Our home beauty range needs a double-ended facial roller in the style of the classic jade one: a handle with a large roller at one end and a small one at the other. Web shops will sell it to people who massage their own faces, often straight from the refrigerator.

1. Volume: 200,000 a year.
2. The large roller is for cheeks, forehead and neck and must be at least 35 mm long. The small one works under the eyes and beside the nose: rolling surface no longer than 27 mm, and that head no wider than 45 mm overall.
3. The whole tool fits a tray of 160 x 60 x 25 mm.
4. It is held like a pen: a grip at least 70 mm long and 8 to 13 mm thick. Total mass 50 to 80 g.
5. Both rollers turn endlessly either way, without skidding on oiled or creamed skin, at a pressing force of 0.5 to 5 N.
6. A force of 8 N on either roller, at any point and from any side, leaves no lasting bend.
7. A roller stays in place when pulled away from the handle with 15 N. Each head stays on the handle under a 40 N pull.
8. It feels cool even unchilled: at 20 °C, the surface touching 33 °C skin starts at 25 °C or less.
9. It lives at 4 °C, meets face oil and cream, and is rinsed daily. Nothing may rust.
10. Polished jade green with gold-coloured fittings. We will sell it by its colour and make no claim that it is jade.
11. A 1 m fall onto tiles must not leave shards or sharp edges.

We make metal and plastic household and personal-care goods. We have moulding, pressing, machining, cold forming, wire work, joining and surface finishing, with the usual suppliers of raw stock, hardware, adhesives and packaging.

---

**What the hand does to it**

Massage itself is gentle, 5 N at most. The 8 N case sizes the metal, because it may come from any side and at any point on a roller. The worst place is the large head, which is wider and stands further from the handle. The other hard requirement is the cool touch, and that decides the material of everything green.

**Cold, green and not too heavy**

When two bodies touch, the starting temperature lies between them, weighted by how readily each gives up heat. With skin at about 1,300 J/m²K√s and acrylic at about 570, the contact starts at (20 × 570 + 33 × 1,300)/1,870 = 29 °C. Acrylic fails. Stone, at around 3,000, gives about 24 °C and passes. But it can shatter on tiles, and it needs diamond sawing and grinding, which a metal and plastics shop does not normally have. Aluminium, at about 20,000, gives 21 °C.

Steel would also feel cold. The three green pieces come to about 20 cm³, which is 54 g in aluminium but about 157 g in solid steel, against a limit of 80 g for the whole tool. So the handle and both rollers are solid aluminium 6061-T4, polished and anodised green. They will have an even colour, without the mottling or translucence of stone.

**Holding a roller by both ends**

One option is a single cranked arm with an axle right through the roller. With the same wire and reach, a sideways push on the barrel's surface brings 8 × (25 + 9.75) = 278 N·mm to its one root. That is 205 MPa, the yield of wire fully softened by brazing. The roller also needs a through hole and a cap or screw on the free end, which can work loose. I choose a fork of two wires whose tips turn inward as stub axles. Each tip enters a blind bearing, so there is no separate axle and no fastener.

The large fork is 54.5 mm wide with its roller axis 25 mm from the ferrule. The small one is 39 mm wide, with its axis 20 mm out. Both use 2.4 mm stainless 304 wire, quarter hard, slanting 57° off the handle, with the same two bend radii: 6.5 mm at the root and 4.2 mm at the elbow. One wire former setup family makes both.

The wire diameter follows from a sideways push. The roller slides until one stub tip meets its bearing floor, and that arm takes the whole 8 N: 8 × 25 = 200 N·mm at the root. If the push acts on the barrel's surface, 9.75 mm off the axis, tilting adds about 33 N·mm. A 2.4 mm wire has a section modulus of 1.357 mm³, so the stress is 233/1.357 = 172 MPa. An angled push near the barrel's end is a little worse, but I estimate it below 200 MPa. Quarter-hard wire yields at about 515 MPa. Brazing may soften the roots, though, and fully soft wire yields at about 205 MPa. A 2.0 mm wire would see 297 MPa and could bend there.

**Getting a solid roller into a closed fork**

The stubs sit 3.55 mm deep in each bearing. If the fork were made in its final shape, each arm would have to spring out about 1.65 mm to let the roller in. I estimate 0.024 mm of give per newton at a large tip, so that takes 69 N, and 69 × 25/1.357 is about 1,270 MPa. The wire would yield long before.

So the arms are formed standing open, by 5.5° on the large fork and 8° on the small. One stub goes into its bearing and the other is sprung over the far flange. I estimate that this takes only 0.3 to 0.35 mm an arm, which wire that has kept its temper bears without yielding. A press then closes both root bends, going 1.5° past their place to allow for springback. The intended end play is 0.5 mm in total.

**Bearings that keep wire off the green**

Running the wire directly in an anodised hole would rub its plating against a hard oxide. Each roller end therefore gets a glued-in brass bush with a 2.6 mm blind bore. Its floor takes side thrust, and its 1.8 mm thick flange keeps the elbow away from the roller's end.

With friction of 0.25, drag at the skin is 0.25 × 2.4/18 = 3% of the pressing force on the small roller. It is 6% near the 10 mm ends of the large one. Oiled skin should pass that on without skidding.

The large barrel is 40.5 mm long and 19.5 mm across its middle. The small one is 24 mm long and 18 mm across, with fuller ends. The barrels clear the slanting wires by about 3.3 mm and 2.5 mm.

**A cup with a thick floor**

Each fork needs a root that can take 233 N·mm per wire. A thin drawn cup is the obvious ferrule, but with a 1 mm floor the edge pressure on a wire is 6 × 233/(2.4 × 1²) = 580 MPa, too much for brass. I use a cold-formed brass C260 cup with a 3 mm floor. The wire's end chamfer leaves 2.6 mm of full contact, and the pressure drops to 86 MPa.

The two root holes are drilled 6 mm apart at 2.5 mm, which leaves 0.05 mm a side for silver braze. The filler comes as bought rings, four to a tool.

The other side of the cup takes the handle's tapered end, 7 mm deep, glued with epoxy. The straight part of the taper offers about 144 mm², so 40 N gives 0.28 MPa of shear. The 8 N sideways push makes 358 N·mm at the mouth, about 7 MPa of edge pressure over the 6 mm of side contact.

**Making 200,000**

The handle, rollers, ferrules and bushes are all round, with gentle tapers and rounded corners, so they suit cold forming. The handle is a slug tapered at both ends between two dies. The ferrule is extruded from a slug, then drilled in a jig. The arms are bent from wire in one plane, and the left and right arms of a fork are the same piece.

**Order of assembly**

1. Set two arms and two filler rings in each ferrule, in a jig that keeps the stubs in line. Braze by torch, then plate the fork with nickel and gold. Heat and plating baths come before any glue.
2. Glue the bushes into the rollers, keeping the bores clean.
3. Oil the stubs, spring each fork over its roller and close it in the press. Check end play and spin.
4. Wipe epoxy onto the handle ends, push both heads home and cure in a jig with the forks in one plane. The taper lets air and spare glue escape until the end.

**Check against the brief**

1. Volume: the processes suit it; output rates are to be tested.
2. Rollers: met, at 40.5 mm and 24 mm long, with the small head 39 mm wide.
3. Tray: met, at 145.2 x 54.5 x 19.5 mm.
4. Grip and mass: met, with 81.5 mm between the forks, 9.4 to 11.5 mm thick, and 68 g.
5. Rolling: nothing stops rotation; skidding on oiled skin is to be tested.
6. 8 N from any side: to be tested on brazed forks. I estimate less than 200 MPa, well within quarter-hard wire, but fully softened roots yield at 205 MPa, which leaves little margin. Their yield after brazing must be measured before release; if it is near that, the wire must be thicker.
7. Pulls: met by calculation. A pull on a roller draws the stubs deeper into their bushes, and 15 N near one end of the large roller gives about 184 MPa. The glue sees 0.28 MPa, where epoxy on metal commonly holds 10 MPa or more.
8. Cool touch: met by calculation, at 21 °C.
9. Rust: no piece is plain steel, but rinsing, storage and contact with face oil and cream are to be tested.
10. Look: met for colour, though it will not pass for stone.
11. Fall: no brittle body to shatter; to be tested. A fork may well bend.

There are some weak spots. A hand's full force can bend a fork, and the user cannot routinely open one. Bearing clearance is 0.2 mm as formed, but I estimate up to 0.26 mm with the widest bore and thinnest wire; loose is better than stalled. The plating will wear off the stubs, the bearings are unsealed and need a drop of oil now and then, and nickel release needs testing. Closing the forks after plating strains the root bends by up to about 3%, so the nickel must be a ductile one. If brazing softens the roots, springing the fork over its roller can set them slightly, so the press stop must be trimmed on the first samples of each wire lot. Aluminium draws heat fast, so the tool belongs in the refrigerator and never the freezer. Someone will freeze it all the same, and from −18 °C the contact starts at (33 × 1,300 − 18 × 20,000)/21,300 = −15 °C, which can freeze skin. So the pack and the leaflet must both carry this warning in bold type: "Never put this roller in the freezer. Frozen metal can injure skin at a touch. If it has been frozen, leave it in the refrigerator overnight before use." Some people will not read it, and for them the risk remains. That stays open: the client must be asked whether a warning is enough, or whether the handle and rollers need a material that draws heat more slowly.

design.py (build123d, millimetres) builds the pieces and their assembly, and ends with product, the parts list, where each made piece names the folder of its shop programs. Its other words: bodies: what moves as one, the first standing still; joins: how the copies of a body hold; joints: a tree, each at 0 in the pose drawn; order: each copy with the way it comes from, and how far; show: about six seconds of the product at work; stands: false if it is held, hung or bolted down; set: formed after fitting; yearly: how many are made in a year; spec: the ratings, loads, sizes and flows of such a product; tolerances: datums, sizes and fits that matter, by piece.

FILE: design.py
"""Double-ended facial roller: a jade-green handle, two gold-plated wire forks and two jade-green barrels."""
from math import cos, radians, sin

from build123d import *


# Handle and rollers
STONE = "aluminium 6061-T4"
HANDLE_D, HANDLE_END_D, HANDLE_BARE = 11.5, 9.4, 61.5
SPIGOT_D, SPIGOT_TIP_D = 8.8, 8.2  # tapered, so that air and spare glue pass until it is home
SPIGOT_STEP, SPIGOT_R = 0.6, 1  # the cone down to it, the rounding of its tip
LARGE_ROLLER = (40.5, 19.5, 10)  # length, diameter at the middle, diameter at the ends
SMALL_ROLLER = (24, 18, 12.5)
ROLLER_EDGE_R = 1.5
SEAT_D, SEAT_DEPTH = 3.4, 6  # blind hole for a bush
SEAT_BEVEL_D = 3.6  # against chipping

# Bushes
FLANGE_D, FLANGE_T, FLANGE_R = 4.4, 1.8, 0.6
SHANK_D, SHANK_L = SEAT_D - 0.1, 4  # with a glue gap
BUSH_R = 0.2  # on the other corners, and as a lead-in for the stub
BORE_D, BORE_DEPTH = 2.6, 3.8  # runs oiled on the stub, whose tip takes side thrust on its floor

# Ferrules
FERRULE_D, FERRULE_L, FERRULE_R, RIM_R = 10.4, 10, 0.6, 0.3
GLUE_GAP, FLOOR_R = 0.05, 0.3  # a side round the spigot, and the socket's corner
FLOOR_T = 3  # holds the wire roots over its whole thickness, and seats the handle
ROOT_HOLE_D = 2.5  # with a gap for the braze
BRAZE_R = 0.4  # the fillet round each root

# Fork arms
WIRE, TEMPER = "stainless steel 304", "quarter hard"
WIRE_D, ROOT_PITCH = 2.4, 6
LARGE_FORK_W, SMALL_FORK_W = 54.5, 39
SLANT, ROOT_R, ELBOW_R = 57, 6.5, 4.2  # angle to the handle, centre-line radii
LARGE_SPREAD, SMALL_SPREAD = 5.5, 8  # degrees that each arm stands open until the fork is closed
OVERBEND = 1.5  # degrees that the press closes each root bend past its place, against springback
END_PLAY = 0.5  # between the tips and the bushes' floors, once the arms have sprung back
TIP_CHAMFER = 0.4

SPIGOT_L = FERRULE_L - FLOOR_T
SPIGOT = [(HANDLE_END_D / 2, 0), (SPIGOT_D / 2, SPIGOT_STEP), (SPIGOT_TIP_D / 2, SPIGOT_L)]  # radius, depth in the ferrule
OVER_FERRULES = HANDLE_BARE + 2 * FERRULE_L
SIN, COS = sin(radians(SLANT)), cos(radians(SLANT))


def slant_length(width):
    """The straight between an arm's two bends."""
    return ((width - WIRE_D - ROOT_PITCH) / 2 - (ROOT_R + ELBOW_R) * (1 - COS)) / SIN


def reach(width):
    """From the base of the ferrule to the roller's axis."""
    return (ROOT_R + ELBOW_R) * SIN + slant_length(width) * COS + ELBOW_R


def stub_length(width, roller):
    """From the elbow to just short of the bush's floor"""
    floor = roller[0] / 2 + FLANGE_T - BORE_DEPTH
    return (width - WIRE_D) / 2 - ELBOW_R - floor - END_PLAY / 2


def make_handle():
    neck, end = HANDLE_BARE / 2, HANDLE_BARE / 2 + SPIGOT_L
    with BuildPart() as handle:
        with BuildSketch(Plane.XZ):
            with BuildLine():
                ThreePointArc((HANDLE_END_D / 2, -neck), (HANDLE_D / 2, 0), (HANDLE_END_D / 2, neck))
                for side in (1, -1):
                    Polyline(*[(r, side * (neck + depth)) for r, depth in SPIGOT], (0, side * end))
                Line((0, -end), (0, end))
            make_face()
        revolve(axis=Axis.Z)
        fillet(handle.faces().filter_by(Plane.XY).edges(), SPIGOT_R)
    return handle.part


def barrel(length, d, end_d):
    """A roller along z, with a seat for a bush in each end."""
    end = length / 2
    with BuildPart() as roller:
        with BuildSketch(Plane.XZ) as outline:
            with BuildLine():
                ThreePointArc((end_d / 2, -end), (d / 2, 0), (end_d / 2, end))
                Polyline((end_d / 2, end), (0, end), (0, -end), (end_d / 2, -end))
            make_face()
            fillet(outline.vertices().group_by(Axis.X)[-1], ROLLER_EDGE_R)
        revolve(axis=Axis.Z)
        with Locations(Plane.XY.offset(end), Plane.YX.offset(end)):
            CounterSinkHole(SEAT_D / 2, SEAT_BEVEL_D / 2, SEAT_DEPTH, 90)
    return roller.part


def make_large_roller():
    return barrel(*LARGE_ROLLER)


def make_small_roller():
    return barrel(*SMALL_ROLLER)


def make_bush():
    """The flange stands on z = 0, the closed shank hangs below."""
    with BuildPart() as bush:
        with BuildSketch():
            Circle(FLANGE_D / 2)
        extrude(amount=FLANGE_T)
        fillet(bush.edges().sort_by(Axis.Z)[-1], FLANGE_R)
        with BuildSketch():
            Circle(SHANK_D / 2)
        extrude(amount=-SHANK_L)
        fillet(bush.edges().filter_by(GeomType.CIRCLE).filter_by_position(Axis.Z, -SHANK_L, 0), BUSH_R)
        with Locations((0, 0, FLANGE_T)):
            Hole(BORE_D / 2, BORE_DEPTH)
        fillet(bush.edges(Select.LAST).sort_by(Axis.Z)[-1], BUSH_R)
    return bush.part


def make_ferrule():
    """A cup with a thick floor: its base at z = 0, its mouth below."""
    with BuildPart() as ferrule:
        with BuildSketch():
            Circle(FERRULE_D / 2)
        extrude(amount=-FERRULE_L)
        fillet(ferrule.edges().sort_by(Axis.Z)[-1], FERRULE_R)
        fillet(ferrule.edges().sort_by(Axis.Z)[0], RIM_R)
        with BuildSketch(Plane.XZ):
            Polygon((0, -FERRULE_L), *[(r + GLUE_GAP, depth - FERRULE_L) for r, depth in SPIGOT], (0, -FLOOR_T), align=None)
        revolve(axis=Axis.Z, mode=Mode.SUBTRACT)
        fillet(ferrule.edges(Select.LAST).sort_by(Axis.Z)[-1], FLOOR_R)
        with GridLocations(ROOT_PITCH, 0, 2, 1):
            Hole(ROOT_HOLE_D / 2)
    return ferrule.part


def make_braze():
    """A ring of filler as it has run: down the gap round a root, and into a fillet on the ferrule's base."""
    wire, hole = WIRE_D / 2, ROOT_HOLE_D / 2
    with BuildPart() as braze:
        with BuildSketch(Plane.XZ):
            with BuildLine():
                Polyline((wire, BRAZE_R), (wire, -FLOOR_T), (hole, -FLOOR_T), (hole, 0), (wire + BRAZE_R, 0))
                RadiusArc((wire + BRAZE_R, 0), (wire, BRAZE_R), BRAZE_R)
            make_face()
        revolve(axis=Axis.Z)
    return braze.part


def root_radius(spread):
    """The root bend of an arm that stands open: the same length of wire, turned further."""
    return ROOT_R * SLANT / (SLANT + spread)


def arm(width, roller, spread=0):
    """Half a fork, in the ferrule's coordinates: root, slant, elbow and stub axle."""
    with BuildPart() as wire:
        with BuildLine(Plane.XZ) as path:
            root = Line((ROOT_PITCH / 2, -FLOOR_T), (ROOT_PITCH / 2, 0))
            bend = JernArc(root @ 1, root % 1, root_radius(spread), -SLANT - spread)
            slant = PolarLine(bend @ 1, slant_length(width), 90 - SLANT - spread)
            elbow = JernArc(slant @ 1, slant % 1, ELBOW_R, 90 + SLANT)
            PolarLine(elbow @ 1, stub_length(width, roller), 180 - spread)
        with BuildSketch(Plane.XY.offset(-FLOOR_T)):
            with Locations((ROOT_PITCH / 2, 0)):
                Circle(WIRE_D / 2)
        sweep(path=path.line)
        chamfer(wire.faces().filter_by(GeomType.PLANE).edges(), TIP_CHAMFER)
    return wire.part


def make_large_arm():
    return arm(LARGE_FORK_W, LARGE_ROLLER)


def make_small_arm():
    return arm(SMALL_FORK_W, SMALL_ROLLER)


def head_groups(size, n, up):
    """The bare fork is brazed in a jig that keeps its stubs in line, and plated. One oiled stub goes into its bush,
    the other is sprung over the far flange, and a press closes both arms at their root bends, to a stop.
    The tips meet the floors before that, and the slants flex for the rest of the stroke."""
    fork, pair = f"{size.lower()} fork", (2 * n - 1, 2 * n)
    return [{"group": fork, "steps": [
                {"put": [f"Ferrule-{n}"]},
                {"put": [f"Braze-{k}" for k in pair], "from": [0, 0, up], "travel": 10},
                {"put": [f"{size} arm-1", f"{size} arm-2"], "from": [0, 0, up], "travel": 10}]},
            {"group": f"{size.lower()} head", "steps": [
                {"put": [f"{size} roller-1"]},
                {"put": [f"Bush-{pair[0]}"], "from": [1, 0, 0], "travel": 10},
                {"put": [f"Bush-{pair[1]}"], "from": [-1, 0, 0], "travel": 10},
                {"put": [f"@{fork}"], "from": [0, 0, -up], "travel": 15}]}]


# Heights, with the tool upright on its small roller
SMALL_AXIS_Z = SMALL_ROLLER[1] / 2
HANDLE_Z = SMALL_AXIS_Z + reach(SMALL_FORK_W) + OVER_FERRULES / 2
LARGE_AXIS_Z = HANDLE_Z + OVER_FERRULES / 2 + reach(LARGE_FORK_W)

if __name__ == "__main__":
    ferrule, bush, large_arm, small_arm = make_ferrule(), make_bush(), make_large_arm(), make_small_arm()
    top = Location((0, 0, HANDLE_Z + OVER_FERRULES / 2))
    bottom = Location((0, 0, HANDLE_Z - OVER_FERRULES / 2), (180, 0, 0))
    large_axis = Location((0, 0, LARGE_AXIS_Z), (0, 90, 0))
    small_axis = Location((0, 0, SMALL_AXIS_Z), (0, 90, 0))
    assembly = Compound(children=[
        Location((0, 0, HANDLE_Z)) * make_handle(),  # Handle-1
        top * ferrule,  # Ferrule-1
        bottom * ferrule,  # Ferrule-2
        *[top * Rot(Z=turn) * large_arm for turn in (0, 180)],  # Large arm
        *[bottom * Rot(Z=turn) * small_arm for turn in (0, 180)],  # Small arm
        *[end * Pos(X=side * ROOT_PITCH / 2) * make_braze() for end in (top, bottom) for side in (1, -1)],  # Braze
        large_axis * make_large_roller(),  # Large roller-1
        small_axis * make_small_roller(),  # Small roller-1
        *[large_axis * Rot(X=turn) * Pos(Z=LARGE_ROLLER[0] / 2) * bush for turn in (0, 180)],  # Bush
        *[small_axis * Rot(X=turn) * Pos(Z=SMALL_ROLLER[0] / 2) * bush for turn in (0, 180)],  # Bush
    ])

JADE = "#2a8c60 anodised"
ROOTS = [("Large arm-1", "Ferrule-1"), ("Large arm-2", "Ferrule-1"), ("Small arm-1", "Ferrule-2"), ("Small arm-2", "Ferrule-2")]
product = {
    "name": "Double-ended facial roller",
    "yearly": 200000,
    "pieces": {
        "Handle": {"folder": "handle", "material": STONE, "finish": JADE},
        "Large roller": {"folder": "large_roller", "material": STONE, "finish": JADE},
        "Small roller": {"folder": "small_roller", "material": STONE, "finish": JADE},
        "Ferrule": {"folder": "ferrule", "material": "brass C260", "finish": "gold"},
        "Bush": {"folder": "bush", "material": "brass C260", "finish": "gold"},
        "Large arm": {"folder": "large_arm", "material": WIRE, "finish": "gold", "set": True},
        "Small arm": {"folder": "small_arm", "material": WIRE, "finish": "gold", "set": True},
        "Braze": {"bought": "silver braze ring 2.4 x 0.5, ISO 17672 Ag 156", "material": "silver braze", "finish": "gold"},
    },
    "bodies": {
        "frame": ["Handle-1"],
        "large roller": ["Large roller-1", "Bush-1", "Bush-2"],
        "small roller": ["Small roller-1", "Bush-3", "Bush-4"],
    },
    "joins": [
        # Silver braze by torch, before plating
        *[[piece, other, "solder"] for k, (root, cup) in enumerate(ROOTS, 1)
          for piece, other in ((root, cup), (f"Braze-{k}", root), (f"Braze-{k}", cup))],
        # Epoxy paste, wiped thinly onto the handle; the heads cure in a jig that keeps both forks in one plane
        ["Ferrule-1", "Handle-1", "glue"], ["Ferrule-2", "Handle-1", "glue"],
        ["Bush-1", "Large roller-1", "glue"], ["Bush-2", "Large roller-1", "glue"],
        ["Bush-3", "Small roller-1", "glue"], ["Bush-4", "Small roller-1", "glue"],
    ],
    "joints": [
        {"name": "large roll", "type": "hinge", "on": "frame", "moves": "large roller", "at": [0, 0, LARGE_AXIS_Z], "axis": [1, 0, 0]},
        {"name": "small roll", "type": "hinge", "on": "frame", "moves": "small roller", "at": [0, 0, SMALL_AXIS_Z], "axis": [1, 0, 0]},
    ],
    "order": [
        *head_groups("Large", 1, 1),
        *head_groups("Small", 2, -1),
        {"put": ["Handle-1"]},
        {"put": ["@large head"], "from": [0, 0, 1], "travel": 15},
        {"put": ["@small head"], "from": [0, 0, -1], "travel": 15},
    ],
    "show": [
        {"move": {"large roll": 720}, "seconds": 2},
        {"move": {"small roll": 720}, "seconds": 2},
        {"move": {"large roll": 0, "small roll": 0}, "seconds": 2},
    ],
    "stands": False,
    "tolerances": {"Bush": {"features": [{"at": [0, 0, 0], "d": BORE_D, "size": "H10"}]}},
    "spec": {
        "size": [LARGE_FORK_W, LARGE_ROLLER[1], LARGE_AXIS_Z + LARGE_ROLLER[1] / 2],
        "grams": 68,
        "loads": [
            {"on": "Large roller-1", "newtons": 10, "way": [0, 1, 0]},
            {"on": "Small roller-1", "newtons": 10, "way": [0, 1, 0]},
            {"on": "Large roller-1", "newtons": 20, "way": [0, 0, 1]},
            {"on": "Small roller-1", "newtons": 20, "way": [0, 0, -1]},
            {"on": "Large roller-1", "newtons": 10, "way": [1, 0, 0]},
            {"on": "Small roller-1", "newtons": 10, "way": [1, 0, 0]},
            {"on": "Ferrule-1", "newtons": 50, "way": [0, 0, 1]},
            {"on": "Ferrule-2", "newtons": 50, "way": [0, 0, -1]},
        ],
    },
}
